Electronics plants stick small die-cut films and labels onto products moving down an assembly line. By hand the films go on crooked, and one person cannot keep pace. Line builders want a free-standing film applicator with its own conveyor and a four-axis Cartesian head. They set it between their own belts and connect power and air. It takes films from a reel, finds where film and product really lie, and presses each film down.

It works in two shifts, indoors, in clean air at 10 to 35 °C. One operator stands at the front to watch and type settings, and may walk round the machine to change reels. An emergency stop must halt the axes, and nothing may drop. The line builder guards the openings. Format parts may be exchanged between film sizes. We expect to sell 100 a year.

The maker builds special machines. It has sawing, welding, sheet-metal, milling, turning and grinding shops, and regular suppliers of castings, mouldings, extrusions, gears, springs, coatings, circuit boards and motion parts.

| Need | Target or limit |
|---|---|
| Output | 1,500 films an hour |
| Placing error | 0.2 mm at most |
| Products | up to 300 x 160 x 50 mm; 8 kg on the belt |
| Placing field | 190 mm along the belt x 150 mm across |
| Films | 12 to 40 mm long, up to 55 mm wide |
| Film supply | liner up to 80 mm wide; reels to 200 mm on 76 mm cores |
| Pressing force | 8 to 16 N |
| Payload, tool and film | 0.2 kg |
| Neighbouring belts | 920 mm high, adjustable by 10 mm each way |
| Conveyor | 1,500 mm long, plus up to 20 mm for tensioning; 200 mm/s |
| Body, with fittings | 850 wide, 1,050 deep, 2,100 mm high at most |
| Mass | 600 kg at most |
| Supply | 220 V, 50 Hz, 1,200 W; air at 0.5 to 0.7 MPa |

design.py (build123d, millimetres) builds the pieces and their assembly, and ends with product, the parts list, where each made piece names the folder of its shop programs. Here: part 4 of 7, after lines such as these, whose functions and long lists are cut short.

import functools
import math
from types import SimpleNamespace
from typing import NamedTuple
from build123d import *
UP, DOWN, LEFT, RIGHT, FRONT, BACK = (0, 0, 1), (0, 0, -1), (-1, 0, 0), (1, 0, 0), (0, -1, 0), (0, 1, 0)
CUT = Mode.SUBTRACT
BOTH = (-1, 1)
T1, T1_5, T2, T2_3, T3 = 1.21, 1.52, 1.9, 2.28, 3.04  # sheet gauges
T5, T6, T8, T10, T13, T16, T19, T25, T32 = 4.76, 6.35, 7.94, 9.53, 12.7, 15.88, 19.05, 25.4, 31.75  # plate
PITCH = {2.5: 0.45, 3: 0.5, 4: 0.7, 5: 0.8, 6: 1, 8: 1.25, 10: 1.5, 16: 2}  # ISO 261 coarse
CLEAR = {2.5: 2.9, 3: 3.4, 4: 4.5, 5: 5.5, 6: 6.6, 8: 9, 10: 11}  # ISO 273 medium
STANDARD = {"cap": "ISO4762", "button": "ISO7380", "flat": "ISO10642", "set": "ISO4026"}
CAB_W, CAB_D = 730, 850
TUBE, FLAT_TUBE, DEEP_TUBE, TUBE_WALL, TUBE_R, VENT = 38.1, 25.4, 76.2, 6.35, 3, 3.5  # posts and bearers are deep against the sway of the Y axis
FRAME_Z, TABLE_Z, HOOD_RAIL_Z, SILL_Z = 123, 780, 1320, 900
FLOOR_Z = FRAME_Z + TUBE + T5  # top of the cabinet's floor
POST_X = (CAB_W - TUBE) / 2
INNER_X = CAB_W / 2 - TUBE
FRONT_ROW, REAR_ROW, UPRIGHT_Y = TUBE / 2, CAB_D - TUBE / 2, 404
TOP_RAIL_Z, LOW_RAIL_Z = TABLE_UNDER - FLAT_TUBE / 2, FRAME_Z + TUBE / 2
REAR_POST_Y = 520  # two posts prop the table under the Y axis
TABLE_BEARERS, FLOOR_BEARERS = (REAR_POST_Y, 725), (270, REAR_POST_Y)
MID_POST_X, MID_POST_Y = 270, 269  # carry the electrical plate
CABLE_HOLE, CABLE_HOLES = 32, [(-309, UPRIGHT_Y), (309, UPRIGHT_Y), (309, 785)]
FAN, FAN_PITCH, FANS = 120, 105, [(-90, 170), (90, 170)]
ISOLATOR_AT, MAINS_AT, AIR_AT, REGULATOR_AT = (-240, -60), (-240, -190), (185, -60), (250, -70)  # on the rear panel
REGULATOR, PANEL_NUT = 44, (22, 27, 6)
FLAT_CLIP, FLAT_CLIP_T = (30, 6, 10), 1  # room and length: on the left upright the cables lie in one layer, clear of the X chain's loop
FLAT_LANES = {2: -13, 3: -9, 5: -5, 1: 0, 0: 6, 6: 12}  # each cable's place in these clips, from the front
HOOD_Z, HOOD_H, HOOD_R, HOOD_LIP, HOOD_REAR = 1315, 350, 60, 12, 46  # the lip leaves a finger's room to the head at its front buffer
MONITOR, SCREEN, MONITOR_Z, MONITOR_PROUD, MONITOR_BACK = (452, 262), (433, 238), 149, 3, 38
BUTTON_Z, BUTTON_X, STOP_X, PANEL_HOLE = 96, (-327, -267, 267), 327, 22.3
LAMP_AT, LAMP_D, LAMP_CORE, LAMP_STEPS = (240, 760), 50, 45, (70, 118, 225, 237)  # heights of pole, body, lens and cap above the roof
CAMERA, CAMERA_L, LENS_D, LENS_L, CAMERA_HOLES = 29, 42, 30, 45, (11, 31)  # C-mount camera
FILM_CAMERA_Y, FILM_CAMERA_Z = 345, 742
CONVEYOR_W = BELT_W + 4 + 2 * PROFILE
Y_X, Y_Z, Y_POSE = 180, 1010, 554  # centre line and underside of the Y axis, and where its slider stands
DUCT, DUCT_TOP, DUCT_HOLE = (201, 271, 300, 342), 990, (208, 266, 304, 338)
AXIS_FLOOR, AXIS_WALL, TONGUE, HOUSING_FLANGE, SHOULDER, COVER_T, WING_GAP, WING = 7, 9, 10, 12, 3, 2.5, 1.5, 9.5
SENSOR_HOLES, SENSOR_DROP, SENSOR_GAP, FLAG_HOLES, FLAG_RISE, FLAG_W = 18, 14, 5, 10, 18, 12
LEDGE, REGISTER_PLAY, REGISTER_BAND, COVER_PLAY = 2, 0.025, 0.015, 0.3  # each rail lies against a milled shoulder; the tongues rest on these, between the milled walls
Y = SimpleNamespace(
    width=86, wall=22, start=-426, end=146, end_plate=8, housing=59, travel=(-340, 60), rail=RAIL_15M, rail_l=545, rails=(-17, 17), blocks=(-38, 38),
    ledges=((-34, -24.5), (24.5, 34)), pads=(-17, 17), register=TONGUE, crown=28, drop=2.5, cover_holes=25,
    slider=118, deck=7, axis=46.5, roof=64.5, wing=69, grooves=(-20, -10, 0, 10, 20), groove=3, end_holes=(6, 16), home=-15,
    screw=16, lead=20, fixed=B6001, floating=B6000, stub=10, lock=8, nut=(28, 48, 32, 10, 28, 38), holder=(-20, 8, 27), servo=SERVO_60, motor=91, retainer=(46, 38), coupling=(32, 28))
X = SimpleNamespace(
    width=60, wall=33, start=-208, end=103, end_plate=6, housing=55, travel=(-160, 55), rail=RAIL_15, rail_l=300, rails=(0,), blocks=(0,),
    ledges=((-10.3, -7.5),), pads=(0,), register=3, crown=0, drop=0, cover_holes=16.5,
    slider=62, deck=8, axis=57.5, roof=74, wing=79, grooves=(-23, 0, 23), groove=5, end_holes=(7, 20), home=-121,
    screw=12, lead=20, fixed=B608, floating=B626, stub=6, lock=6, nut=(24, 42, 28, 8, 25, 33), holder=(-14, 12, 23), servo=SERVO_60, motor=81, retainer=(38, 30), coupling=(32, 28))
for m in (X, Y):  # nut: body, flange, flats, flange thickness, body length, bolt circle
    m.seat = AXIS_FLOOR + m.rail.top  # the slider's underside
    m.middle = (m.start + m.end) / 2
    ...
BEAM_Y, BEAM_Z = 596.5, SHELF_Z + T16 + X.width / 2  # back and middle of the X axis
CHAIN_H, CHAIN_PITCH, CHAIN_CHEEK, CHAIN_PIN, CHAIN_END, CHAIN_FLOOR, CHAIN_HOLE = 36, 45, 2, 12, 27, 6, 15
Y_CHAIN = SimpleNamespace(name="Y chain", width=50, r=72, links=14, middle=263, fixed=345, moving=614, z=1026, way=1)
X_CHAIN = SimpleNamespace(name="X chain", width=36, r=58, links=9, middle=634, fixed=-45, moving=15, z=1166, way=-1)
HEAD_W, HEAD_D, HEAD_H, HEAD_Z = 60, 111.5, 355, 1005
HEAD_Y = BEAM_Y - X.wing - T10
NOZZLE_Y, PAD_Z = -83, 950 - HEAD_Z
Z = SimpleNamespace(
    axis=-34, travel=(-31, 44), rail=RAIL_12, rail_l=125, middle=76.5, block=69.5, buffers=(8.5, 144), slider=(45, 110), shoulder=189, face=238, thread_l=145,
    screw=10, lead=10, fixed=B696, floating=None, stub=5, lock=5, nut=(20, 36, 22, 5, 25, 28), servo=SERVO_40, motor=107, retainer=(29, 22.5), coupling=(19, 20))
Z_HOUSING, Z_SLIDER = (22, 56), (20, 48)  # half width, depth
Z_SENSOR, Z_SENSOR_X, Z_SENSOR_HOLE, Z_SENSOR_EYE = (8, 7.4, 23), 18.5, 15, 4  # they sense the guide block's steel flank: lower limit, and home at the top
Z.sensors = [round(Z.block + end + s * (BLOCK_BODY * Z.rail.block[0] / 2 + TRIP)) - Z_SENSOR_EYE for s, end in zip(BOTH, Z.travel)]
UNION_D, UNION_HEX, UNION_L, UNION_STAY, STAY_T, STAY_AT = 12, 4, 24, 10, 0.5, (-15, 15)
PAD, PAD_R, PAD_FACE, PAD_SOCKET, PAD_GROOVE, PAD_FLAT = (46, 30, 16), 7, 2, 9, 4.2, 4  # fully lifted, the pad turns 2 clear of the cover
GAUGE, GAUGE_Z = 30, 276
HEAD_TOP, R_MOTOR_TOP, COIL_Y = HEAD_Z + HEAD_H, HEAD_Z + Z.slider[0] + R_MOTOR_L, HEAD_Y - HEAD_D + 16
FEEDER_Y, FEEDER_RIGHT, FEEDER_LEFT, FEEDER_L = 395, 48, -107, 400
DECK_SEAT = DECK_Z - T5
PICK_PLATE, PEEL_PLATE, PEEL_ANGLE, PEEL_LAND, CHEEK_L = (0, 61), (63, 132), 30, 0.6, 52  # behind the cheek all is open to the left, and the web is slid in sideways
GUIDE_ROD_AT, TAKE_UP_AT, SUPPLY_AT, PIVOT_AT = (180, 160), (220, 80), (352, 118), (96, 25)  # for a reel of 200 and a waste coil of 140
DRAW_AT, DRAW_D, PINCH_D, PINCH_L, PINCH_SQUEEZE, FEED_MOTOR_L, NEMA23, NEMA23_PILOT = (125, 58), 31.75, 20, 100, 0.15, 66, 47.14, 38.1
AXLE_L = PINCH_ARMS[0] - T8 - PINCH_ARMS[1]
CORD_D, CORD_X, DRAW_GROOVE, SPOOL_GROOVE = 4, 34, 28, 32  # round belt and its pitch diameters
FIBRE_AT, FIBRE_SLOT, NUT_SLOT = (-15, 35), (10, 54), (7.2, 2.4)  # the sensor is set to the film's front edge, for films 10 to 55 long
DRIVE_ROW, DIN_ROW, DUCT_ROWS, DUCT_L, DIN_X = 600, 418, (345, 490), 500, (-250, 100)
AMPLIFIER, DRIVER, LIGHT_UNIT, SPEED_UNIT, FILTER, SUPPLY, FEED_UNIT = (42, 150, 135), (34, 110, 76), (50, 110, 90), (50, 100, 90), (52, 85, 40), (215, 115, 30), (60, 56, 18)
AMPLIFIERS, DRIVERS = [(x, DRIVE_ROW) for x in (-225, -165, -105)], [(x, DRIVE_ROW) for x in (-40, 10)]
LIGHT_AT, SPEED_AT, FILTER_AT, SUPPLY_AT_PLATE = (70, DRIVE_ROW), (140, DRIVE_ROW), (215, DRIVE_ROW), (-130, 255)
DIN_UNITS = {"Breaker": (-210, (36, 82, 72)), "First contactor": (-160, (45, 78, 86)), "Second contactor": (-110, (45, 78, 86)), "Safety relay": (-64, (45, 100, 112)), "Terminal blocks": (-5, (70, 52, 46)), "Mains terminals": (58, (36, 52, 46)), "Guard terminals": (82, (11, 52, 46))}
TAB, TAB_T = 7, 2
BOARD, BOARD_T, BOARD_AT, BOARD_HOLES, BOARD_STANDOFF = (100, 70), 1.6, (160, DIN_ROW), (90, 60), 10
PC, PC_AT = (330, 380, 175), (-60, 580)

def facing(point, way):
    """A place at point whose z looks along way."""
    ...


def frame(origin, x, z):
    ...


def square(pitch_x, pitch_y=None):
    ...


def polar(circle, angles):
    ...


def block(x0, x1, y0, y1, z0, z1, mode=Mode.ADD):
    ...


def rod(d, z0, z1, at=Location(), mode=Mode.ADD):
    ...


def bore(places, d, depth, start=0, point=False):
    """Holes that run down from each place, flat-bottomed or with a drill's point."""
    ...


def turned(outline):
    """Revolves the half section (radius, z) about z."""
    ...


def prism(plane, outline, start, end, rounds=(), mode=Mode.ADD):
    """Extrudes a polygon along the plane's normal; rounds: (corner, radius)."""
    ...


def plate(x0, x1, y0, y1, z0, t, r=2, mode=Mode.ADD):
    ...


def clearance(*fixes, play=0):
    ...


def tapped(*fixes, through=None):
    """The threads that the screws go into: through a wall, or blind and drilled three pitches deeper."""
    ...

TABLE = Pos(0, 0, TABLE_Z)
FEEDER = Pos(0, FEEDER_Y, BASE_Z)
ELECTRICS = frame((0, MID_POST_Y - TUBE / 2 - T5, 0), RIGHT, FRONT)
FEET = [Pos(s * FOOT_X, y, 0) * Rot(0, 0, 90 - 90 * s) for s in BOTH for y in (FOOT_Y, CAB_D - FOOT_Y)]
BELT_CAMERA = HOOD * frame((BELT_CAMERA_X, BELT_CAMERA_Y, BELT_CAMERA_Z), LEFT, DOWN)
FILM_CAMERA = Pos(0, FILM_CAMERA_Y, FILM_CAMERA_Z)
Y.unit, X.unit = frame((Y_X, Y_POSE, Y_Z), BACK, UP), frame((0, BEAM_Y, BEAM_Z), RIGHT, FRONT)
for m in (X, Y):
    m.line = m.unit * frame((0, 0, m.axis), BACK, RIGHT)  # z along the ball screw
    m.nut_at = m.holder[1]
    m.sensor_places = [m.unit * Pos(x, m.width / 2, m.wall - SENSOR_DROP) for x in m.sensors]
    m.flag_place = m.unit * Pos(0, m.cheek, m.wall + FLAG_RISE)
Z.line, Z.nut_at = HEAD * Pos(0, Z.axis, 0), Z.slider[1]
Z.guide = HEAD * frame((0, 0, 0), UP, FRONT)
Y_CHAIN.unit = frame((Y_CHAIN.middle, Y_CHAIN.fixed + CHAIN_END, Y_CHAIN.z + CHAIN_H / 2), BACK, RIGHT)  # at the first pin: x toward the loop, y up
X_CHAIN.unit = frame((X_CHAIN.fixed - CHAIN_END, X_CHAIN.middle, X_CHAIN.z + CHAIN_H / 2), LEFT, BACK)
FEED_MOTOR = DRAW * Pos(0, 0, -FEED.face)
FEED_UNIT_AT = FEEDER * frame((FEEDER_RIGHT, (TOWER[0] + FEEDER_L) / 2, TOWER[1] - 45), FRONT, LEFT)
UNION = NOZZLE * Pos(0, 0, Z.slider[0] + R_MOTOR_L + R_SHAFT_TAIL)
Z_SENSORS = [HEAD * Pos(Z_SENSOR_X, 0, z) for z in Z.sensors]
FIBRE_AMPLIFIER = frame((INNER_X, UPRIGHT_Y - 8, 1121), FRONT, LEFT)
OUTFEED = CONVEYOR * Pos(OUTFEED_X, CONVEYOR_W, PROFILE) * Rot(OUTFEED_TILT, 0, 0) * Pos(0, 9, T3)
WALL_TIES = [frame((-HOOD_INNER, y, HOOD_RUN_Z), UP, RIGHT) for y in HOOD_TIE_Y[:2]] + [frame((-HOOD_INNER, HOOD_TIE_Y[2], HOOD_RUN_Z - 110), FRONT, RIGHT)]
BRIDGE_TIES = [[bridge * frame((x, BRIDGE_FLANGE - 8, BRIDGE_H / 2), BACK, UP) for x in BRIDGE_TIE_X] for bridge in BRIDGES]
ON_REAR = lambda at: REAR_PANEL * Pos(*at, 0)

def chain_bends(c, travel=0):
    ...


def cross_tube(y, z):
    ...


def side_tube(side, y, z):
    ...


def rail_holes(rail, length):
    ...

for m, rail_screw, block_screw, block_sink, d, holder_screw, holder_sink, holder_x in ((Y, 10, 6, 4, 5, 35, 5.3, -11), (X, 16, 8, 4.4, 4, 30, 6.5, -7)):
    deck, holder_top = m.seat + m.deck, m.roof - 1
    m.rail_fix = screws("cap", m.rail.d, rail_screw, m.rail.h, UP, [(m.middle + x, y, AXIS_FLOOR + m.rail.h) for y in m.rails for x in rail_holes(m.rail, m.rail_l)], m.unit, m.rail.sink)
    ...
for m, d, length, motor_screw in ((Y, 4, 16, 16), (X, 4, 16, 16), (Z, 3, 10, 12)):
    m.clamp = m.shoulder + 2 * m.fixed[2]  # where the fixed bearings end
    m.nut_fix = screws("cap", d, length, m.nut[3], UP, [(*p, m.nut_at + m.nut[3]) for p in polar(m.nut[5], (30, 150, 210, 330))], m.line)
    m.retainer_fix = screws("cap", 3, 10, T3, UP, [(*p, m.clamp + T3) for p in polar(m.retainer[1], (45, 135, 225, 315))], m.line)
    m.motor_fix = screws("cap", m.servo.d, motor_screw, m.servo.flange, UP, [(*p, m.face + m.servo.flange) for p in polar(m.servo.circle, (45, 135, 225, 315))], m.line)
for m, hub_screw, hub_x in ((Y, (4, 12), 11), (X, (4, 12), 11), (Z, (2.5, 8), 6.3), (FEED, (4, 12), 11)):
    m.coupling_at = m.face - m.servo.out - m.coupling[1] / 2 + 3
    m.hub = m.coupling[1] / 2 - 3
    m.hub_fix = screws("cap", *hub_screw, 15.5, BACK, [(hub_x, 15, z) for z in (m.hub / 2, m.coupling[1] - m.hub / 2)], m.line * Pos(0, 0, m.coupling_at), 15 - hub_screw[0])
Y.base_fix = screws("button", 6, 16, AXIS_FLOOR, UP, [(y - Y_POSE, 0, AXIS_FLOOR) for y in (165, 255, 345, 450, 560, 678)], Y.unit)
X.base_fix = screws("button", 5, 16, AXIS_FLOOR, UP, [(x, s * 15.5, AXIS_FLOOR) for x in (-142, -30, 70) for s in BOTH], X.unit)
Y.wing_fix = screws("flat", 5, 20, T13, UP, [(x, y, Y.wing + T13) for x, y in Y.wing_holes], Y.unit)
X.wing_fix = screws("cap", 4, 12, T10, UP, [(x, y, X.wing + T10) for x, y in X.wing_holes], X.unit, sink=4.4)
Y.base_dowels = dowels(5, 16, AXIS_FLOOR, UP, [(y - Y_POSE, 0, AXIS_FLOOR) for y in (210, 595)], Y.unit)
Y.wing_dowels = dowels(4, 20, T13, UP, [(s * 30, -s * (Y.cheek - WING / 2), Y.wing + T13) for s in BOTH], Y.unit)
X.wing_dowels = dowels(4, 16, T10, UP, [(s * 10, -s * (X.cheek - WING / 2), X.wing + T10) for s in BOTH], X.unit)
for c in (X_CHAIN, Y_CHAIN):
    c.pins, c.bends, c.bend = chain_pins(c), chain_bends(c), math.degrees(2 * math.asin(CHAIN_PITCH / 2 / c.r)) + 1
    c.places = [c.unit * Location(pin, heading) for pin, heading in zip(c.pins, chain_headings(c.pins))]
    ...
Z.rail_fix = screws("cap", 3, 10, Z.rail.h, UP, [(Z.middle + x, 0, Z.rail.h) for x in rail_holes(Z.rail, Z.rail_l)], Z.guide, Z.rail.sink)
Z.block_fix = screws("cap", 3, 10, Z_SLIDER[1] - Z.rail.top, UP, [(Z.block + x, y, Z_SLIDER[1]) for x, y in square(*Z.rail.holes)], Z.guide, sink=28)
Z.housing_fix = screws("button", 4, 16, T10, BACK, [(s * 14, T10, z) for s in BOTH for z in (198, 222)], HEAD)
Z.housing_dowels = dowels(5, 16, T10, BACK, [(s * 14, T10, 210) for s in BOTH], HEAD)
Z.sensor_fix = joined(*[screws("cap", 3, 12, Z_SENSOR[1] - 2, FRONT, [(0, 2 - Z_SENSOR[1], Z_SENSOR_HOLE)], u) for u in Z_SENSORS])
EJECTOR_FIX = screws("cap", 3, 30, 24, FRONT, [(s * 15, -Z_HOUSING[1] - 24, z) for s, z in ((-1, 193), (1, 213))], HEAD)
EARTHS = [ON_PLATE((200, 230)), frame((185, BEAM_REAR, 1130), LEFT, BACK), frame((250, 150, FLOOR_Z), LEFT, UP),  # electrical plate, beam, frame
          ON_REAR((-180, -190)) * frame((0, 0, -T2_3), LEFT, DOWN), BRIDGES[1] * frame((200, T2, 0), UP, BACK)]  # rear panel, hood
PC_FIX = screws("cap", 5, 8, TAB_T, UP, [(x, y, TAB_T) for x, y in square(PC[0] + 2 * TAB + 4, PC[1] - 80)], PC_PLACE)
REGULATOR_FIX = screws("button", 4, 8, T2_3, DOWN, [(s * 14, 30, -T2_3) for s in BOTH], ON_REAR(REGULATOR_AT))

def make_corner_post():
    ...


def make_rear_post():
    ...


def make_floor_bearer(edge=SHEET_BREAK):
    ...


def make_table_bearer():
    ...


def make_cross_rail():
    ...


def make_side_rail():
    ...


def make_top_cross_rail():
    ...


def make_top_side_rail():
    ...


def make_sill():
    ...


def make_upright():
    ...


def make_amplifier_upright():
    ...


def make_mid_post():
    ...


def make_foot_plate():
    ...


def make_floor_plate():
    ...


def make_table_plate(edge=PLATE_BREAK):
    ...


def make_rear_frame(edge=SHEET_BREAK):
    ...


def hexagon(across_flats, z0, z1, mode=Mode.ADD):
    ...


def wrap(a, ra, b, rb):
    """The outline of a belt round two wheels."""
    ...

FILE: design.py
def make_slot_sensor():
    with BuildPart() as part:
        block(-12.5, 12.5, 0, 2, -4, 4)
        block(-5.5, 5.5, 0, 18, -5, SENSOR_DROP - 1)
        rod(3, 18, 18.8, facing((0, 0, 0), BACK))  # lamp
        middle = WING_GAP + WING + T2 / 2
        block(-6, 6, middle - SENSOR_GAP / 2, middle + SENSOR_GAP / 2, 4, SENSOR_DROP, CUT)
        bore([facing((s * SENSOR_HOLES / 2, 2, 0), BACK) for s in BOTH], CLEAR[3], 2)
    return part.part


@functools.cache
def chain_link(width, bend):
    """The holes of the outer cheeks lie at the origin, the pins of the inner cheeks a pitch along x; it bends toward +y."""
    with BuildPart() as part:
        for x, side, z in ((0, 1, width / 2 - 2 * CHAIN_CHEEK), (CHAIN_PITCH, -1, width / 2 - CHAIN_CHEEK)):
            with BuildSketch(Plane.XY.offset(z)) as cheek:
                with Locations((CHAIN_PITCH / 2, 0)):
                    SlotCenterToCenter(CHAIN_PITCH, CHAIN_H)
                with Locations(*[Location((x, 0), -side * a) * Pos(-side * CHAIN_PITCH / 2, 0) for a in (0, bend)]):  # stops for the next link
                    SlotCenterToCenter(CHAIN_PITCH, CHAIN_H + 0.4, mode=CUT)
                if side < 0:
                    Circle(CHAIN_PIN / 2 + 0.1, mode=CUT)
            extrude(cheek.sketch, CHAIN_CHEEK)
        rod(CHAIN_PIN, width / 2 - CHAIN_CHEEK, width / 2 - 0.5, Pos(CHAIN_PITCH, 0))
        with Locations((CHAIN_PITCH / 2 + 2, 0)), GridLocations(0, CHAIN_H - 4, 1, 2):  # cross bars
            Box(16, 2, width - 3 * CHAIN_CHEEK)
        mirror(about=Plane.XY)
    return part.part


def make_chain_link(c):
    return chain_link(c.width, c.bend)


def make_chain_end(c, side):
    """Half a link with a floor for two screws: side -1 has the pins, side 1 the holes."""
    with BuildPart() as part:
        add(make_chain_link(c))
        pin, w = (0 if side > 0 else CHAIN_PITCH), c.width / 2 - 2 * CHAIN_CHEEK - 0.2
        block(pin + side * CHAIN_END, pin + side * 2 * CHAIN_PITCH, -CHAIN_H, CHAIN_H, -c.width, c.width, CUT)
        block(pin + side * 8, pin + side * CHAIN_END, side * CHAIN_H / 2, side * (CHAIN_H / 2 - CHAIN_FLOOR), -w, w)
        with Locations(*[(0, 0, z) for z in (-7.5, 0, 7.5)]):  # comb for cable ties
            block(pin + side * CHAIN_END, pin + side * (CHAIN_END + 6), side * (CHAIN_H / 2 - 3), side * (CHAIN_H / 2 - CHAIN_FLOOR), -2, 2)
        tapped(c.moving_fix if side > 0 else c.fixed_fix, through=CHAIN_FLOOR)
    return part.part


def make_ejector():
    with BuildPart() as part:
        y = -Z_HOUSING[1]
        block(-19, 19, y - 24, y, 188, 222)
        with GridLocations(19, 0, 2, 1):  # vacuum and blow-off valves
            block(-7.5, 7.5, y - 22, y - 3, 222, 250)
        clearance(EJECTOR_FIX)
    return part.part


def make_vacuum_switch():
    with BuildPart() as part:
        plate(-GAUGE / 2 - 1, GAUGE / 2 + 1, -GAUGE / 2 - 1, GAUGE / 2 + 1, 0, 4)
        block(1.1 - GAUGE / 2, GAUGE / 2 - 1.1, 1.1 - GAUGE / 2, GAUGE / 2 - 1.1, -24, 0)
        for s in BOTH:  # catches
            prism(Plane.XZ, [(s * (GAUGE / 2 - 2), -T1_5), (s * (GAUGE / 2 - 0.5), -T1_5), (s * (GAUGE / 2 - 2), -8)], -4, 4)
        block(-12, 12, -3, 12, 3.5, 4, CUT)
        with GridLocations(9, 0, 3, 1):
            block(-3, 3, -12, -7, 4, 5)
    return part.part


# ---------------------------------------------------------------- feeder and electrics
def make_pinch_axle():
    with BuildPart() as part:
        rod(8, 0, AXLE_L)
        rod(12, AXLE_L - PINCH_L - 4, AXLE_L - PINCH_L - 2.1)
        rod(12, AXLE_L - 1.9, AXLE_L)
        for z in (0, AXLE_L - 10):
            rod(4, z, z + 10, mode=CUT)
    return part.part


def make_round_belt():
    with BuildPart() as part:
        path = Plane.YZ.offset(CORD_X) * wrap(DRAW_AT, DRAW_GROOVE / 2, TAKE_UP_AT, SPOOL_GROOVE / 2)
        with BuildSketch(Plane(path @ 0, z_dir=path % 0)) as cord:
            Circle(CORD_D / 2 - 0.02)
        sweep(cord.sketch, path)
    return part.part


def make_fibre_head():
    with BuildPart() as part:
        rod(4, 0, T5 - 0.3)
        hexagon(7, -4, 0)
    return part.part


def make_cased_unit(size, fins=0):
    """An electrical unit with two mounting tabs, and terminal strips on its front."""
    with BuildPart() as part:
        w, h, d = size
        block(-w / 2, w / 2, -h / 2, h / 2, 0, d)
        block(-10, 10, -h / 2 - 2 * TAB, h / 2 + 2 * TAB, 0, TAB_T)
        with GridLocations(0, h / 2, 1, 2):
            block(-6, 6, -h / 6, h / 6, d, d + 8)
        for k in range(fins):
            block(w / 2 - 6, w / 2, -h / 2, h / 2, 10 + 10 * k, 16 + 10 * k, CUT)
        bore([Pos(0, s * (h / 2 + TAB), TAB_T) for s in BOTH], CLEAR[4], TAB_T)
    return part.part


def make_earth_lug():
    with BuildPart() as part:
        rod(10, 0.8, 1.6)
        block(-2, 2, 0, 9, 0.8, 1.6)
        rod(4.4, 8, 16, facing((0, 0, 2.8), BACK))
        rod(5.3, 0, 2, mode=CUT)
    return part.part


def make_tube_plug():  # its ribs are not drawn
    with BuildPart() as part:
        inner = TUBE / 2 - TUBE_WALL
        plate(-TUBE / 2, TUBE / 2, -TUBE / 2, TUBE / 2, 0, 3, TUBE_R)
        block(-inner, inner, -inner, inner, -14, 0)
        block(2 - inner, inner - 2, 2 - inner, inner - 2, -14, 0, CUT)
    return part.part


def make_wire_duct():
    with BuildPart() as part:
        block(-DUCT_L / 2, DUCT_L / 2, -15, 15, 0, 45)
        block(-DUCT_L / 2, DUCT_L / 2, -13, 13, 2, 45, CUT)
        with GridLocations(25, 0, 19, 1):
            block(-6, 6, -15, 15, 8, 45, CUT)
        bore([Pos(s * 220, 0, 2) for s in BOTH], CLEAR[4], 2)
    return part.part


def make_din_rail():  # EN 60715, 35 x 7.5
    with BuildPart() as part:
        half = [(13.5, 0), (13.5, 6.5), (17.5, 6.5), (17.5, 7.5), (12.5, 7.5), (12.5, 1)]
        prism(Plane.YZ, [*half, *[(-y, z) for y, z in half[::-1]]], *DIN_X)
        bore([Pos(x, 0, 1) for x in (DIN_X[0] + 8, DIN_X[1] - 8)], CLEAR[4], 1)
    return part.part


def make_din_unit(w, h, d):
    """A unit that snaps over the flanges of the DIN rail."""
    with BuildPart() as part:
        half = [(17.5, 7.5), (17.5, 6.5), (16.9, 6.5), (17.5, 4), (h / 2, 4), (h / 2, 0.7 * d), (h / 4, 0.7 * d), (h / 4, d)]
        prism(Plane.YZ, [*half, *[(-y, z) for y, z in half[::-1]]], -w / 2, w / 2)
    return part.part


def make_pc():
    with BuildPart() as part:
        w, d, h = PC
        block(-w / 2, w / 2, -d / 2, d / 2, 0, h)
        block(-w / 2 - 18, w / 2 + 18, 20 - d / 2, d / 2 - 20, 0, TAB_T)
        with Locations((-70, 0, 0)), GridLocations(16, 0, 9, 1):  # air inlet
            block(-4, 4, d / 2 - 3, d / 2, 30, h - 30, CUT)
        clearance(PC_FIX)
    return part.part


def make_fan():
    with BuildPart() as part:
        plate(-FAN / 2, FAN / 2, -FAN / 2, FAN / 2, -T2_3 - 25, 25, 6)
        rod(FAN - 5, -T2_3 - 25, -T2_3, mode=CUT)
        rod(42, -T2_3 - 25, -T2_3 - 2)
        with PolarLocations(0, 7):
            block(18, FAN / 2 - 1.5, -5, 5, -T2_3 - 22, -T2_3 - 20)
        bore([Pos(x, y, -T2_3) for x, y in square(FAN_PITCH)], 4, 25)
    return part.part


def make_panel_fitting(outline):
    with BuildPart() as part:
        turned(outline)
    return part.part


ISOLATOR = [(0, -60), (10.5, -60), (10.5, -14), (11, -14), (11, 0), (30, 0), (30, 6), (18, 8), (16, 24), (0, 24)]
MAINS_INLET = [(0, -24), (9, -24), (9, -12), (11, -12), (11, 0), (14, 0), (14, 4), (11, 4), (11, 16), (9, 16), (9, 4), (0, 4)]


def make_regulator():
    with BuildPart() as part:
        half = REGULATOR / 2
        block(-half, half, -20, 40, 0, REGULATOR)
        inlet = facing((half, 10, half), RIGHT)
        rod(15, 0, 16, inlet)  # push-in socket for 8 mm tube
        rod(8, 0, 16, inlet, CUT)
        axis = facing((0, 0, half), BACK)
        rod(34, 40, 75, axis)  # knob
        rod(36, -80, -20, axis)  # bowl
        tapped(REGULATOR_FIX, through=9)
    return part.part


# ================================================================ placing and listing
def each(places, piece):
    return [place * piece for place in places]


def copies(name, count, first=1):
    return [f"{name}-{k}" for k in range(first, first + count)]


def put(names, way, travel):
    return {"put": names, "from": way, "travel": travel}


def inward(name, places, way, travel, first=1):
    """Steps for copies that each come in along their own axis."""
    rows = {}
    for copy, place in zip(copies(name, len(places), first), places):
        rows.setdefault(tuple(round(v, 3) for v in (place * Pos(way)).position - place.position), []).append(copy)
    return [put(names, direction, travel) for direction, names in rows.items()]


def driven(name, fix, travel=0, first=1):
    return inward(name, fix.seats, UP, travel or fix.length + fix.sink + 2, first)


def rail_steps(a, m, blocks, along, out):
    """The rail's screws; the blocks are pushed along the rail for those that they cover."""
    rails = len(m.rail_fix.places) // len(rail_holes(m.rail, m.rail_l))
    holes = list(zip(copies(f"{a} rail screw", len(m.rail_fix.places)), rail_holes(m.rail, m.rail_l) * rails))
    covered = [name for name, x in holes if any(abs(m.middle + x - b) < m.rail.block[0] / 2 + 4 for b in blocks)]
    aside = {name: along for name in copies(f"{a} guide block", len(blocks) * rails)}
    return [put([name for name, _ in holes if name not in covered], out, 30), {**put(covered, out, 30), "aside": aside}]


def register(m, x, play=0):
    """The two faces, at x along an axis, by which a tongue sits in the base's channel."""
    return {"general": "ISO 2768-mK", "features": [{"at": (x, s * (m.width / 2 - AXIS_WALL - play), m.wall / 2 + 4), "place": REGISTER_BAND} for s in BOTH]}


def made(folder, material, finish):
    return {"folder": folder, "material": material, "finish": finish}


def bought(name, material, finish, grams, *threads):
    return {"bought": name, "material": material, "finish": finish, "grams": grams, "threads": list(threads)}


def standard(fix, finish="stainless steel"):
    return {"bought": f"{STANDARD[fix.head]} M{fix.d}x{fix.length}", "finish": finish}


def dowel_pin(fix):
    return {"bought": f"ISO2338 {fix.d}x{fix.length}"}


def coiled(name, body, other, top, foot):
    return {"copy": name, "from": [body, tuple(top.position)], "to": [other, tuple(foot.position)]}


def male(d, start, end, pitch=None):
    return {"male": True, "d": d, "pitch": pitch or PITCH[d], "from": start, "to": end}


def nut_thread(d, start, end, pitch=None):
    return {**male(d, start, end, pitch), "male": False}


def o_ring(size):
    return {"bought": f"ORING {size[0]}x{size[1]}"}


def female(fix, depth):
    """The tapped holes that a bought part has for these screws."""
    return [nut_thread(fix.d, *[tuple((p * Pos(0, 0, -fix.grip - z)).position) for z in (0, depth)]) for p in fix.places]


def guide_block(name, rail, grams):
    return bought(name, "bearing steel", "ground steel", grams, *[nut_thread(rail.d, (x, y, rail.top), (x, y, rail.top - rail.deep)) for x, y in square(*rail.holes)])


def screw_name(m):
    return f"ball screw and nut {m.screw} x {m.lead}, thread {m.thread_l} long, ground C5, greased"


def lock_pitch(m):
    return 0.75 if m is Z else 1


def ball_screw(m):
    return bought(screw_name(m), "bearing steel", "bright steel", round(0.0056 * m.screw**2 * (m.thread_l + 30)), male(m.fixed[0], (0, 0, m.clamp), (0, 0, m.clamp + m.lock), lock_pitch(m)))


def ball_nut(m):
    return bought(screw_name(m), "bearing steel", "grey steel", round(0.22 * m.nut[0] ** 2))


def lock_nut(m):
    return bought(f"bearing lock nut M{m.fixed[0]} x {lock_pitch(m)}, self-locking", "steel", "blackened steel", round(m.fixed[0] ** 2.4 / 36, 1), nut_thread(m.fixed[0], (0, 0, 0), (0, 0, m.lock), lock_pitch(m)))


def pulley(teeth):
    return bought(f"timing pulley HTD 5M, {teeth} teeth, 9 mm belt, bore 10", "aluminium", "aluminium", 2 * teeth, nut_thread(4, (10, 0, 16), (5, 0, 16)))


def standoff(d, length, stud):
    return bought(f"hexagon standoff M{d} x {length}, male and female", "brass", "nickel", d * length / 12, male(d, (0, 0, 0), (0, 0, -stud)), nut_thread(d, (0, 0, length), (0, 0, length - 2 * d - 1)))


def chain(c, *threads):
    return bought(f"cable chain {CHAIN_H} x {c.width}, bend radius {c.r}, {c.links} links and two end brackets with brass inserts and cable-tie combs", "PA6-GF30", "#4b5457 plastic", round(c.width / 10 + 13), *threads)


def link_names(c):
    return [f"{c.name} {k + 1}" for k in range(c.links)]


def link_hinges(c, fixed):
    names, axis = link_names(c), tuple(Plane(c.unit).z_dir)
    return [hinge(name, on, place, axis, range=(-bent, c.bend - bent), limp=True) for name, on, place, bent in zip(names, [fixed, *names], c.places, c.bends)]


def glide(start, end, seconds, steps):
    """An eased move of the carriages, in short steps, with the links of both chains rolling along."""
    moves = []
    for k in range(1, steps + 1):
        share = (1 - math.cos(math.pi * k / steps)) / 2
        move = {joint: start[joint] + share * (end[joint] - start[joint]) for joint in end}
        for c, joint in ((X_CHAIN, "X"), (Y_CHAIN, "Y")):
            move.update({name: round(now - drawn, 3) for name, now, drawn in zip(link_names(c)[:-1], chain_bends(c, move[joint]), c.bends)})
        moves.append({"move": move, "seconds": seconds / steps, "steady": True})
    return moves


def hinge(name, on, place, axis, **more):
    return {"name": name, "type": "hinge", "on": on, "moves": name, "at": tuple(place.position), "axis": axis, **more}


def slide(name, on, moves, place, axis, travel, **more):
    return {"name": name, "type": "slide", "on": on, "moves": moves, "at": tuple(place.position), "axis": axis, "range": travel, **more}


def thrust(m, newton_metres):
    """What a motor torque gives at the ball nut, at 90% efficiency."""
    return round(0.9 * math.tau * newton_metres / (m.lead / 1000))


# ================================================================ wiring
FLEX, HOSE, WIRE, WHITE_FLEX, EARTH = "black rubber", "#2a62e0 plastic", "grey plastic", "white plastic", "#b8c832 plastic"
PLATE_Y = ELECTRICS.position.Y
PC_FRONT = PC_AT[1] - PC[1] / 2
LANE = 7.5  # between cables that lie side by side


def cable(d, finish, *way):
    """way: corners, which are rounded to 3.5 d, or places that it passes along their x; a body's name stands before its points."""
    body, stops = "frame", []
    for item in way:
        if isinstance(item, str):
            body = item
        else:
            stops.append((body, item.position, Plane(item).x_dir) if isinstance(item, Location) else (body, Vector(item), None))
    through, last = [], len(stops) - 1
    for k, (body, p, heading) in enumerate(stops):
        before, after = p - stops[max(k - 1, 0)][1], stops[min(k + 1, last)][1] - p
        if heading or k in (0, last) or before.get_angle(after) < 3:
            through.append((body, p, heading or (before + after).normalized()))
            continue
        reach = min(3.5 * d * math.tan(math.radians(before.get_angle(after)) / 2), before.length * (0.9 if k == 1 else 0.48), after.length * (0.9 if k == last - 1 else 0.48))
        through += [(body, p + side * reach * leg.normalized(), leg.normalized()) for side, leg in zip(BOTH, (before, after))]
    return {"d": d, "finish": finish, "through": [[body, [round(v, 2) for v in p], [round(v, 3) for v in heading]] for body, p, heading in through]}


def port(at, size, side=1, dz=0):
    """A point on the upper or lower terminal strip of a unit on the electrical plate."""
    return at[0], PLATE_Y - size[2] - 8, at[1] + side * size[1] / 4 + dz


def din_port(name, dx=0, side=1):
    x, (_, h, d) = DIN_UNITS[name]
    return x + dx, PLATE_Y - d, DIN_ROW + side * h / 6


def board_port(x, y):
    return BOARD_AT[0] + x, PLATE_Y - BOARD_STANDOFF - BOARD_T, BOARD_AT[1] + y


def from_port(start, x, z, lane):
    """Out of a terminal, along the front of the units, and to the way at x and z that leads to the back."""
    y = 54 + 2.5 * lane
    return [start, (start[0], y, start[2]), (start[0], y, z), (x, y, z)]


def patch(d, a, b, row=1, lane=0):
    """A wire between two terminals, by way of a wiring duct."""
    y, z = PLATE_Y - 8 - 5 * (lane // 5), DUCT_ROWS[row] + 4.5 * (lane % 5 - 2)
    leg = lambda p: [p, *[(p[0], min(p[1] - 4 * d, PLATE_Y - 55), height) for height in (p[2], z)], (p[0], y, z)]
    return cable(d, WIRE, *leg(a), *leg(b)[::-1])


def hole_lane(hole, k):
    return Vector(CABLE_HOLES[hole]) + Vector(polar(16, [60 * k])[0]) * (k < 6)


def to_hole(start, hole, k, z):
    """From a terminal, or from the front of the PC, up through a hole in the table to z."""
    x, y, _ = hole_lane(hole, k)
    if start[1] == PC_FRONT:
        return [start, (start[0], PC_FRONT - 30, start[2]), (start[0], PC_FRONT - 30, 420 + 9 * k), (x, y, 480 + 9 * k), (x, y, z)]
    level = 722 - 40 * (hole == 2) - 5 * k
    return [*from_port(start, x, level, k), (x, y, level), (x, y, z)]


def up_the_post(start, hole, k, top):
    """On the inner face of a front upright: clipped flat on the left one, tied in a bundle on the right one."""
    flat, bundled = (FLAT_CLIP_T + FLAT_CLIP[1] / 2 - INNER_X, UPRIGHT_Y + FLAT_LANES.get(k, 0)), (INNER_X - 4 - 6 * (k // 2), UPRIGHT_Y + 12 + 6 * (k % 2))
    x, y = flat if CABLE_HOLES[hole][0] < 0 else bundled
    return [*to_hole(start, hole, k, 800), (x, y, 880), (x, y, top)]


def over_the_hood(start, k, bridge, side):
    """Up the left upright, then tied along the hood's wall and on top of a bridge, well clear of the head."""
    wall, (first, *ties) = [(tie * Pos(3.2 * side, 0, 4 + 6.2 * bridge)).position for tie in WALL_TIES], [(tie * Pos(3.2 * side, 0, 4)).position for tie in BRIDGE_TIES[bridge]]
    x, y, z = wall[2].X, wall[2].Y, wall[0].Z
    return [*up_the_post(start, 0, k, 1375), (x, y, 1440), (x, y, z), (x, first.Y, z), (first.X - 25, first.Y, first.Z), ties[-1] + Vector(15, 0, 0)]


def in_chain(c, col, row):
    return [item for name, place in zip(link_names(c), c.places) for item in (name, place * Pos(CHAIN_PITCH / 2, row, col * LANE))]


def to_beam(start, col, row):
    """Up the duct and through the Y chain. start: a terminal, or the corners that lead to the foot of the duct."""
    x, y, chain_x, middle = DUCT_HOLE[0] + 23 + col * LANE, 320 - 1.4 * row, Y_CHAIN.middle + col * LANE, Y_CHAIN.z + CHAIN_H / 2
    lead = [*start, (x, y, 600)] if isinstance(start, list) else [*from_port(start, x, 734 + row, 4 + 2 * col + (row > 0)), (x, y, 734 + row)]
    return [*lead, (x, y, 960), (chain_x, y, middle + row), *in_chain(Y_CHAIN, col, row), "Y carriage", (chain_x, Y_CHAIN.moving - 6, middle + 2 * Y_CHAIN.r - row)]


def to_head(start, col, row, x):
    """On over the X motor, through the X chain, and over the top of the head at x."""
    k, y, middle = col - 1, X_CHAIN.middle - (col - 1) * LANE, X_CHAIN.z + CHAIN_H / 2
    top, out = middle + 2 * X_CHAIN.r - row, 48 - LANE * k
    return [*to_beam(start, col, row), (Y_CHAIN.middle + col * LANE, 556 - LANE * k, 1208 - row), (180, 572 - LANE * k, 1218 - row), (80, y, middle + 4 + row), (0, y, middle + row),
            *in_chain(X_CHAIN, -k, row), "X carriage", (out, y, top), (out, 570, top + 20), (x, 535, HEAD_TOP + 16 - row / 2)]


def coil(x, z, turns):
    """Slack for the Z travel, wound inside the head's cover."""
    return [frame((x + 10.5 * math.cos(a), COIL_Y + 10.5 * math.sin(a), z - 7.2 * a), (-10.5 * math.sin(a), 10.5 * math.cos(a), -7.2), (math.cos(a), math.sin(a), 0))
            for a in [k * math.pi / 2 for k in range(1, 4 * turns + 1)]]


def from_pc(d, k, end):
    """A control cable from the PC over the top of the electrical plate."""
    x = PC_AT[0] - 150 + 32 * k
    return cable(d, FLEX, *from_port(end, x, 716, 10 - k), (x, 290, 716), (x, 290, 230), (x, PC_FRONT, 230))


def motor_cables():
    (y_amp, x_amp, z_amp), (r_driver, feed_driver) = AMPLIFIERS, DRIVERS
    outer, inner, over = -4, 5, HEAD_TOP + 16
    x_face, x_y, z_front, z_face = X.face, BEAM_Y - X.axis, HEAD_Y + Z.axis - 32, HEAD_Z + Z.face
    y_plugs, y_face, y_z, feed_back = Y_X - 37, Y_POSE + Y.face, Y_Z + Y.axis, (FEED_MOTOR * Pos(0, 0, -FEED_MOTOR_L)).position
    return [
        *[cable(d, FLEX, *to_hole(port(y_amp, AMPLIFIER, side), 2, k, 835), (y_plugs, y_face + dy, 835 + 4 * k), (y_plugs, y_face + dy, y_z - 8.5)) for d, side, k, dy in ((6, -1, 6, 53), (5, 1, 1, 80))],
        cable(6, FLEX, *to_beam(port(x_amp, AMPLIFIER, -1), -2, outer), (248, 570, 1204), (x_face + 45, x_y, 1226), (x_face + 6, x_y, 1226), (x_face + 6, x_y, BEAM_Z + 37), (x_face + X.motor - 52, x_y, BEAM_Z + 37)),
        cable(5, FLEX, *to_beam(port(x_amp, AMPLIFIER), -2, inner), (248, 592, 1183), (x_face + X.motor - 11, 568, BEAM_Z + 45), (x_face + X.motor - 11, x_y + 8, BEAM_Z + 45)),
        cable(6, FLEX, *to_head(port(z_amp, AMPLIFIER, -1), 1, outer, -2), (-2, z_front - 23, over), (0, z_front - 23, z_face + 68), (0, z_front, z_face + 68)),
        cable(5, FLEX, *to_head(port(z_amp, AMPLIFIER), 1, inner, 5), (4, z_front + 7, over), (4, z_front + 7, z_face + Z.motor - 2)),
        cable(4, FLEX, *to_head(port(r_driver, DRIVER), 0, inner, 23.5), (23.5, COIL_Y - 3, over), (23.5, COIL_Y - 3, 1262), *coil(13, 1250, 2), "Z slide", (14, COIL_Y - 2, R_MOTOR_TOP + 20), (14, COIL_Y - 2, R_MOTOR_TOP)),
        cable(6, FLEX, *to_hole(port(feed_driver, DRIVER), 1, 3, 850), (250, feed_back.Y, 850), feed_back + Vector(0, 0, -19)),
        cable(7, FLEX, *to_hole(port(SPEED_AT, SPEED_UNIT), 0, 4, 850), (-345, 304, 892), (-465, 304, 872), (-495, 275, 855), (-545, 262, 850), (-545, CONVEYOR_W - 73, 850)),
    ]

def sensor_cables():
    x_sensors, y_sensors = [[p * Pos(0, 8, -5) for p in m.sensor_places] for m in (X, Y)]
    lead = lambda place, shift=0: [(place * Pos(shift, 0, -14)).position, (place * Pos(shift, 0, 0)).position]
    hops = [cable(2.5, FLEX, body, *lead(a, 3)[::-1], *lead(b, -3)) for body, row in (("Y carriage", x_sensors), ("frame", y_sensors)) for a, b in zip(row, row[1:])]
    amplifier, fibre, valves = FIBRE_AMPLIFIER.position, FEEDER.position + Vector(*FIBRE_AT, DECK_SEAT - 4), (13, HEAD_Y - Z_HOUSING[1] - 17)
    belt_camera, film_camera, unit = BELT_CAMERA.position, FILM_CAMERA.position, FEED_UNIT_AT.position
    terminals = lambda k, side=1: din_port("Terminal blocks", 8 * k - 28, side)
    return [
        *hops,
        cable(4, FLEX, *to_beam(terminals(0), -1, 5), (255.5, 583, 1183), (120, 597, 1184), *lead(x_sensors[2])),
        cable(4, FLEX, *from_port(terminals(1), 244, 712, 1), (244, 300, 712), (256, 328, 735), (256, 328, 838), (235, 436, 838), (140, 436, 838), (128, 436, 990), (128, 500, 1004), *lead(y_sensors[1])),
        cable(4, FLEX, *to_head(board_port(-10, 27), 0, -4, valves[0]), (*valves, HEAD_TOP + 16), (*valves, HEAD_Z + 250)),
        cable(2.5, FLEX, "X carriage", (6, valves[1], HEAD_Z + 250), (6, valves[1], HEAD_Z + GAUGE_Z), (6, HEAD_Y - HEAD_D + 24, HEAD_Z + GAUGE_Z)),
        *[cable(2.5, FLEX, "X carriage", (tail := (place * Pos(0, -3, Z_SENSOR[2])).position), tail + Vector(0, 0, 10), (25.5, tail.Y - 3 * k, tail.Z + 24), (25.5, tail.Y - 3 * k, HEAD_Z + 225 + 8 * k),
                (25.5, valves[1], HEAD_Z + 232 + 8 * k), (17, valves[1], HEAD_Z + 232 + 8 * k)) for k, place in enumerate(Z_SENSORS)],
        cable(4, WHITE_FLEX, *to_hole(terminals(2), 1, 6, 850), (345, 303, 905), (650, 303, 905), (650, 301, 950), (620, 301, 950), (OUTFEED * Pos(16, 0, 13)).position),
        cable(4, WHITE_FLEX, *up_the_post(terminals(3), 1, 4, 1240), (INNER_X - 5, amplifier.Y, 1240), (INNER_X - 5, amplifier.Y, amplifier.Z + 36)),
        cable(2.2, FLEX, fibre, fibre - Vector(0, 0, 20), (fibre.X, 380, 895), (100, 380, 830), (135, 440, 822), (INNER_X - 12, 430, 830), (INNER_X - 5, amplifier.Y - 4, 900), (INNER_X - 5, amplifier.Y - 4, amplifier.Z - 36)),
        cable(5, FLEX, *to_hole(terminals(4), 2, 4, 830), (90, 825, 835), (39, 825, 900), (39, 825, unit.Z), (39, unit.Y + FEED_UNIT[0] / 2, unit.Z)),
        cable(6, FLEX, *over_the_hood((-200, PC_FRONT, 320), 0, 1, -1), (belt_camera.X - 30, belt_camera.Y, 1565), (belt_camera.X, belt_camera.Y, 1565), belt_camera + Vector(0, 0, CAMERA_L + 8)),
        cable(4, FLEX, *over_the_hood(port(LIGHT_AT, LIGHT_UNIT), 5, 1, 1), (belt_camera.X - 70, belt_camera.Y, 1556), (belt_camera.X - 70, belt_camera.Y, 1422), belt_camera + Vector(-35, 0, -LENS_L - 3)),
        cable(6, FLEX, film_camera - Vector(0, 0, CAMERA_L + 8), (0, film_camera.Y, 320), (0, PC_FRONT, 320)),
        cable(4, FLEX, *from_port(port(LIGHT_AT, LIGHT_UNIT, -1), 21, 728, 0), (21, film_camera.Y - 4, 728), (20, film_camera.Y - 4, TABLE_Z)),
    ]


def hood_cables():
    level, behind = HOOD_Z + BUTTON_Z, lambda x, y: [(x, 110, HOOD_Z + BUTTON_Z), (x, y, HOOD_Z + BUTTON_Z)]
    terminals = lambda k: din_port("Terminal blocks", 8 * k - 28, -1)
    return [
        *[cable(4, FLEX, *up_the_post(end, hole, k, level), *behind(x + 5.5, 37)) for x, hole, k, end in zip(BUTTON_X, (0, 0, 1), (2, 3, 2), (terminals(2), terminals(3), din_port("Safety relay", 6)))],
        cable(5, FLEX, *up_the_post(din_port("Guard terminals"), 1, 0, level), *behind(STOP_X, 44)),
        cable(4, FLEX, *up_the_post(board_port(30, 27), 1, 1, 1560), (*LAMP_AT, 1600), (*LAMP_AT, HOOD_Z + HOOD_H - 14)),
        *[cable(6, FLEX, *over_the_hood(start, k, 0, side), (x - 35, 75, 1556), (x, 75, 1556), (x, MONITOR_BACK, 1556))
          for start, k, side, x in (((-180, PC_FRONT, 320), 1, 1, -40), (din_port("Mains terminals", -4), 6, -1, -80))],
    ]


def cabinet_cables():
    mains, isolator = [ON_REAR(at).position for at in (MAINS_AT, ISOLATOR_AT)]
    fans = [(ON_REAR(at) * Pos(0, -FAN / 2 + 1, -T2_3 - 25)).position for at in FANS]
    forward = lambda p, y: p + Vector(0, -y, 0)
    terminals, live = lambda k, side: din_port("Terminal blocks", 8 * k - 28, side), lambda side: din_port("Mains terminals", -12, side)
    first, second, relay = [functools.partial(din_port, name) for name in ("First contactor", "Second contactor", "Safety relay")]
    upper = [(din_port("Breaker"), port(FILTER_AT, FILTER, -1)), (port(FILTER_AT, FILTER), live(1)), (second(-12), port(AMPLIFIERS[0], AMPLIFIER, -1, -16)),
             *[(port(a, AMPLIFIER, -1, 16), port(b, AMPLIFIER, -1, -16)) for a, b in zip(AMPLIFIERS, AMPLIFIERS[1:])], (second(-4), port(SPEED_AT, SPEED_UNIT, -1)),
             (second(12), port(DRIVERS[0], DRIVER, -1)), (port(DRIVERS[0], DRIVER, -1, 12), port(DRIVERS[1], DRIVER, -1)), (terminals(6, 1), port(LIGHT_AT, LIGHT_UNIT, -1, 12)),
             (second(12), board_port(-44, 12.5)), (board_port(-30, 27), port(AMPLIFIERS[2], AMPLIFIER, -1, 8)), *[(relay(-6), port(at, AMPLIFIER, 1, -16)) for at in AMPLIFIERS]]
    lower = [(live(-1), first(-12, -1)), (terminals(0, -1), first(12, -1)), *[(first(dx), second(dx, -1)) for dx in (-12, 12)], (live(-1), port(SUPPLY_AT_PLATE, SUPPLY, 1, -12)),
             (port(SUPPLY_AT_PLATE, SUPPLY, 1, 12), terminals(0, -1)), (terminals(1, -1), relay(6, -1)), *[(relay(-6, -1), coil(0, -1)) for coil in (first, second)], (terminals(6, -1), board_port(-34, -27)),
             *[(relay(15 + 3 * s, -1), din_port("Guard terminals", 2.6 * s, -1)) for s in BOTH]]  # a pair for each channel
    controls = [*[port(at, AMPLIFIER, 1, 16) for at in AMPLIFIERS], *[port(at, DRIVER, 1, 12) for at in DRIVERS], terminals(5, 1), port(LIGHT_AT, LIGHT_UNIT, 1, 12), port(SPEED_AT, SPEED_UNIT, 1, 12), board_port(10, -27)]
    return [
        cable(10, FLEX, forward(mains, 24), forward(mains, 105), forward(isolator, 105), forward(isolator, 60)),
        cable(8, FLEX, forward(isolator, 60) + Vector(0, 0, 5), (isolator.X, 745, isolator.Z + 45), (312, 640, 360), *from_port(din_port("Breaker", 0, -1), 312, 360, 9)[::-1]),
        *[patch(4, a, b, row, lane) for row, wires in enumerate((lower, upper)) for lane, (a, b) in enumerate(wires)],
        cable(7, FLEX, *from_port(din_port("Mains terminals", -4, -1), 312, 330, 8), (312, 340, 330), (80, 340, 320), (80, PC_FRONT, 320)),
        *[from_pc(5, k, end) for k, end in enumerate(controls)],
        cable(3, FLEX, *from_port(terminals(7, 1), fans[0].X, 712, 2), (fans[0].X, 300, 712), (fans[0].X, 300, fans[0].Z), fans[0]),
        cable(3, FLEX, fans[0] + Vector(-6, 0, 0), forward(fans[0], 20) + Vector(-6, 0, 0), forward(fans[1], 20), fans[1]),
    ]


def earth_wires():
    on_plate, on_beam, on_frame, on_panel, on_hood = [(place * Pos(0, 16, 2.8)).position for place in EARTHS]
    pin, bar = ON_REAR(MAINS_AT).position + Vector(0, -24, -6), lambda dx, side: din_port("Mains terminals", dx, side)
    return [
        cable(3, EARTH, pin, pin + Vector(0, -40, 0), (322, 700, 280), *from_port(bar(4, -1), 322, 280, 10)[::-1]),
        cable(3, EARTH, pin + Vector(-5, 0, 3), pin + Vector(-5, -30, 3), (on_panel.X, pin.Y - 30, on_panel.Z + 30), on_panel + Vector(0, 0, 30), on_panel),
        cable(3, EARTH, *from_port(bar(9, -1), on_plate.X, 300, 11), (on_plate.X, on_plate.Y, 300), on_plate),
        cable(3, EARTH, *from_port(bar(14, -1), on_frame.X, 260, 13), (on_frame.X, on_frame.Y - 48, on_frame.Z), on_frame),
        cable(3, EARTH, *to_beam(bar(6, 1), -1, -6), (255.5, 580, 1194), (on_beam.X, 580, 1194), (on_beam.X, on_beam.Y, 1175), on_beam),
        cable(3, EARTH, *up_the_post(bar(13, 1), 1, 5, on_hood.Z), (on_hood.X + 50, on_hood.Y + 30, on_hood.Z), on_hood + Vector(30, 0, 0), on_hood),
    ]


def air_lines():
    through = lambda up: [(ON_REAR(AIR_AT) * Pos(x, up, z)).position for x, z in ((REGULATOR_AT[0] - AIR_AT[0] - REGULATOR / 2, REGULATOR / 2), (0, REGULATOR / 2), (0, -50))]
    valves, gauge = HEAD_Y - Z_HOUSING[1] - 17, HEAD_Z + GAUGE_Z - 8
    return [
        cable(6, HOSE, *to_head([*through(3), (200, 420, 480)], 2, -4, -13), (-13, valves, HEAD_TOP + 16), (-13, valves, HEAD_Z + 250)),
        cable(4, HOSE, "X carriage", frame((-8, HEAD_Y - Z_HOUSING[1] - 24, 1222), FRONT, UP), *coil(-13, 1240, 2)[1:7], "Z slide", *[(UNION * Pos(0, 0, UNION_L + z)).position for z in (12, -10)]),
        cable(4, HOSE, "X carriage", (0, valves, HEAD_Z + 222), (0, valves, gauge), (0, HEAD_Y - HEAD_D + 24, gauge)),
        cable(3, FLEX, *through(-4), (-312, 700, 380), *from_port(din_port("Terminal blocks", 4, -1), -312, 380, 6)[::-1]),  # the pressure switch's lead
    ]


STEEL, SHEET, SHAFT_STEEL, STAINLESS, BRASS, ACETAL = "mild steel S235", "steel DC01", "steel C45", "stainless steel 304", "brass C360", "acetal (POM)"
ALU, PROFILE_ALU, SHEET_ALU = "aluminium 6061-T6", "aluminium 6063-T6", "aluminium 5052-H32"
WHITE, BLACK, BLACKENED = "#d9e2e2 paint", "black paint", "blackened steel"
NATURAL, ANODISED, DARK, CONVEYOR_ALU = "anodised aluminium", "#14181a anodised aluminium", "#56626a anodised aluminium", "#b4c9d2 anodised aluminium"
Y_SERVO = "AC servo motor 400 W 220 V, 1.27 N m, 3000 rpm, 17-bit absolute encoder"
X_SERVO = "AC servo motor 200 W 220 V, 0.64 N m, 3000 rpm, 17-bit absolute encoder"
Z_SERVO = "AC servo motor 100 W 220 V, 0.32 N m, 3000 rpm, 17-bit absolute encoder, 24 V brake 0.32 N m"
R_STEPPER = "hollow-shaft stepper motor NEMA 17, 0.3 N m, 24 V 1.5 A, with encoder and index, rear shaft end tapped M5"
FEED_STEPPER = "stepper motor NEMA 23, 1.2 N m, 24 V 2.8 A, with encoder"
BELT_GEARMOTOR = "induction gear motor 40 W 220 V, 15:1, 3.3 N m, 93 rpm, with speed encoder"
Y_GUIDE, X_GUIDE, Z_GUIDE = "profile rail and carriage miniature 15, 545 long, 4.61 kN", "profile rail and carriage 15, 300 long, 11.4 kN", "profile rail and long carriage miniature 12, 125 long, 3.72 kN, 36 N m pitch"
PINCH_ROLLER, DRAWER_SLIDE = "rubber pinch roller 20 x 100 on its axle and bearings", "ball-bearing drawer slide 35 x 250, with end stops and detent, 25 kg"
DISPLAY, STOP_BUTTON, SIGNAL_LAMP = "19 inch monitor 220 V 18 W, VESA 75", "latching red mushroom stop switch 22 mm, 30 mm head, twist release, 2 NC, 6 A", "LED signal lamp 50 mm, 24 V 2 W"
LEVELLING_FOOT = "levelling foot M16 x 100, base 112, with pad, 1500 kg"
ROTARY_UNION, THRUST_BEARING = "rotary union M5 with gasket, for 4 mm tube, vacuum to 1 MPa, with torque stay", "thrust ball bearing 8 x 16 x 5, 3.9 kN"
FLANGED_BEARING = "flanged ball bearing F6901 12 x 24 x 6, sealed"
BALL_SPLINE = "hollow ball spline 8, preloaded, with its nut 15 x 25; shaft 58 long with stepped ends"
AS_DRAWN, AT_FEEDER = {"Y": 0, "X": 0, "R": 0}, {"Y": FEEDER_Y + PEEL_PLATE[0] - PAD[1] / 2 - HEAD_Y - NOZZLE_Y, "X": FIBRE_AT[0], "R": 0}
AT_CAMERA, AT_PRODUCT = {"Y": FILM_CAMERA_Y - HEAD_Y - NOZZLE_Y, "X": 0, "R": 0}, {"Y": -290, "X": -110, "R": 180}
WELDS = {  # MIG fillet welds, ground flush where they show; each piece with those that it meets
    "Side rail-1": ["Corner post-1", "Corner post-3"], "Side rail-2": ["Corner post-2", "Corner post-4"], "Cross rail-1": ["Corner post-1", "Corner post-2"],
    "Floor bearer-1": ["Side rail-1", "Side rail-2"], "Floor bearer-2": ["Side rail-1", "Side rail-2"], "Cross rail-2": ["Corner post-3", "Corner post-4"],
    "Foot plate-1": ["Corner post-1", "Side rail-1", "Cross rail-1"], "Foot plate-2": ["Corner post-3", "Side rail-1", "Cross rail-2"],
    "Foot plate-3": ["Corner post-2", "Side rail-2", "Cross rail-1"], "Foot plate-4": ["Corner post-4", "Side rail-2", "Cross rail-2"],
    "Floor plate-1": ["Side rail-1", "Side rail-2", "Cross rail-1", "Floor bearer-1", "Floor bearer-2", "Cross rail-2"], "Mid post-1": ["Floor plate-1"], "Mid post-2": ["Floor plate-1"],
    "Top side rail-1": ["Corner post-1", "Corner post-3"], "Top side rail-2": ["Corner post-2", "Corner post-4"], "Top cross rail-1": ["Corner post-1", "Corner post-2"],
    "Table bearer-1": ["Top side rail-1", "Top side rail-2"], "Table bearer-2": ["Top side rail-1", "Top side rail-2"], "Top cross rail-2": ["Corner post-3", "Corner post-4"],
    "Rear post-1": ["Floor plate-1", "Table bearer-1"], "Rear post-2": ["Floor plate-1", "Table bearer-1"],
    "Table plate-1": ["Corner post-1", "Corner post-2", "Corner post-3", "Corner post-4", "Mid post-1", "Mid post-2", "Top side rail-1", "Top side rail-2", "Top cross rail-1", "Table bearer-1", "Table bearer-2", "Top cross rail-2"],
    "Upright-1": ["Table plate-1"], "Upright-2": ["Table plate-1"], "Upright-3": ["Table plate-1"], "Amplifier upright-1": ["Table plate-1"], "Sill-1": ["Upright-1", "Upright-2"],
    "Sill-2": ["Upright-3", "Amplifier upright-1"], "Rear frame-1": ["Table plate-1", "Upright-2", "Upright-3"], "Hood rail-1": ["Upright-1", "Upright-2"],
    "Hood rail-2": ["Upright-3", "Amplifier upright-1"], "Cross rail-3": ["Rear frame-1", "Hood rail-1", "Hood rail-2"], "Knee-1": ["Upright-1", "Hood rail-1"],
    "Knee-2": ["Amplifier upright-1", "Hood rail-2"], "Hood strip-1": ["Hood rail-1"], "Hood strip-2": ["Hood rail-2"], "Panel lug-1": ["Corner post-1"], "Panel lug-2": ["Corner post-1"],
    "Panel lug-3": ["Corner post-2"], "Panel lug-4": ["Corner post-2"], "Panel lug-5": ["Corner post-4"], "Panel lug-6": ["Corner post-4"], "Panel lug-7": ["Corner post-3"],
    "Panel lug-8": ["Corner post-3"], "Panel lug-9": ["Corner post-3"], "Panel lug-10": ["Corner post-3"], "Panel lug-11": ["Corner post-1"], "Panel lug-12": ["Corner post-1"],
    "Panel lug-13": ["Corner post-2"], "Panel lug-14": ["Corner post-2"], "Panel lug-15": ["Corner post-4"], "Panel lug-16": ["Corner post-4"], "Panel lug-17": ["Upright-2"],
    "Panel lug-18": ["Upright-2"], "Panel lug-19": ["Upright-1"], "Panel lug-20": ["Upright-1"], "Panel lug-21": ["Amplifier upright-1"], "Panel lug-22": ["Amplifier upright-1"],
    "Panel lug-23": ["Upright-3"], "Panel lug-24": ["Upright-3"], "Hood side-1": ["Hood skin-1", "Hood bridge-1", "Hood bridge-2"],
    "Hood side-2": ["Hood skin-1", "Hood bridge-1", "Hood bridge-2"], "Guard filler-1": ["Drive guard-1"],
}
DOWELED = {  # each pair of dowels with the pieces that it locates, which are reamed together; it is tight in the last
    "Feeder dowel": ["Feeder foot", "Base plate"], "Y base dowel": ["Y base", "Y bed"], "Carriage dowel": ["Carriage plate", "Y slider"], "Beam dowel": ["Beam shelf", "Beam back"],
    "Shelf dowel": ["Beam shelf", "Beam spacer", "Carriage plate"], "Head dowel": ["Head back plate", "X slider"], "Z housing dowel": ["Head back plate", "Z housing"],
}

if __name__ == "__main__":
    assembly = Compound(children=[
        # welded frame
        *each([Pos(s * POST_X, y, FRAME_Z) * Rot(0, 0, 180 * (y > DEEP_TUBE)) for y in (DEEP_TUBE / 2, CAB_D - DEEP_TUBE / 2) for s in BOTH], make_corner_post()),  # Corner post
        *each([side_tube(s, DEEP_TUBE, LOW_RAIL_Z) for s in BOTH], make_side_rail()),  # Side rail
        *each([cross_tube(y, LOW_RAIL_Z) for y in (FRONT_ROW, REAR_ROW)], make_cross_rail()),  # Cross rail
        *each([cross_tube(y, LOW_RAIL_Z) for y in FLOOR_BEARERS], make_floor_bearer()),  # Floor bearer
        *each([p * Pos(0, 0, FRAME_Z) for p in FEET], make_foot_plate()),  # Foot plate
        Pos(0, 0, FLOOR_Z) * make_floor_plate(),  # Floor plate-1
        *each([Pos(s * MID_POST_X, MID_POST_Y, FLOOR_Z) for s in BOTH], make_mid_post()),  # Mid post
        *each([Pos(s * MID_POST_X, REAR_POST_Y, FLOOR_Z) for s in BOTH], make_rear_post()),  # Rear post
        *each([side_tube(s, DEEP_TUBE, TOP_RAIL_Z) for s in BOTH], make_top_side_rail()),  # Top side rail
        *each([cross_tube(y, TOP_RAIL_Z) for y in (FRONT_ROW, REAR_ROW)], make_top_cross_rail()),  # Top cross rail
        *each([cross_tube(y, TOP_RAIL_Z) for y in TABLE_BEARERS], make_table_bearer()),  # Table bearer
        TABLE * make_table_plate(),  # Table plate-1
        *each([Pos(-POST_X, UPRIGHT_Y, TABLE_Z), *[Pos(s * POST_X, REAR_ROW, TABLE_Z) for s in BOTH]], make_upright()),  # Upright
        Pos(POST_X, UPRIGHT_Y, TABLE_Z) * make_amplifier_upright(),  # Amplifier upright-1
        *each([side_tube(s, UPRIGHT_Y + TUBE / 2, SILL_Z - TUBE / 2) for s in BOTH], make_sill()),  # Sill
        frame((0, CAB_D - 5, 0), RIGHT, FRONT) * make_rear_frame(),  # Rear frame-1
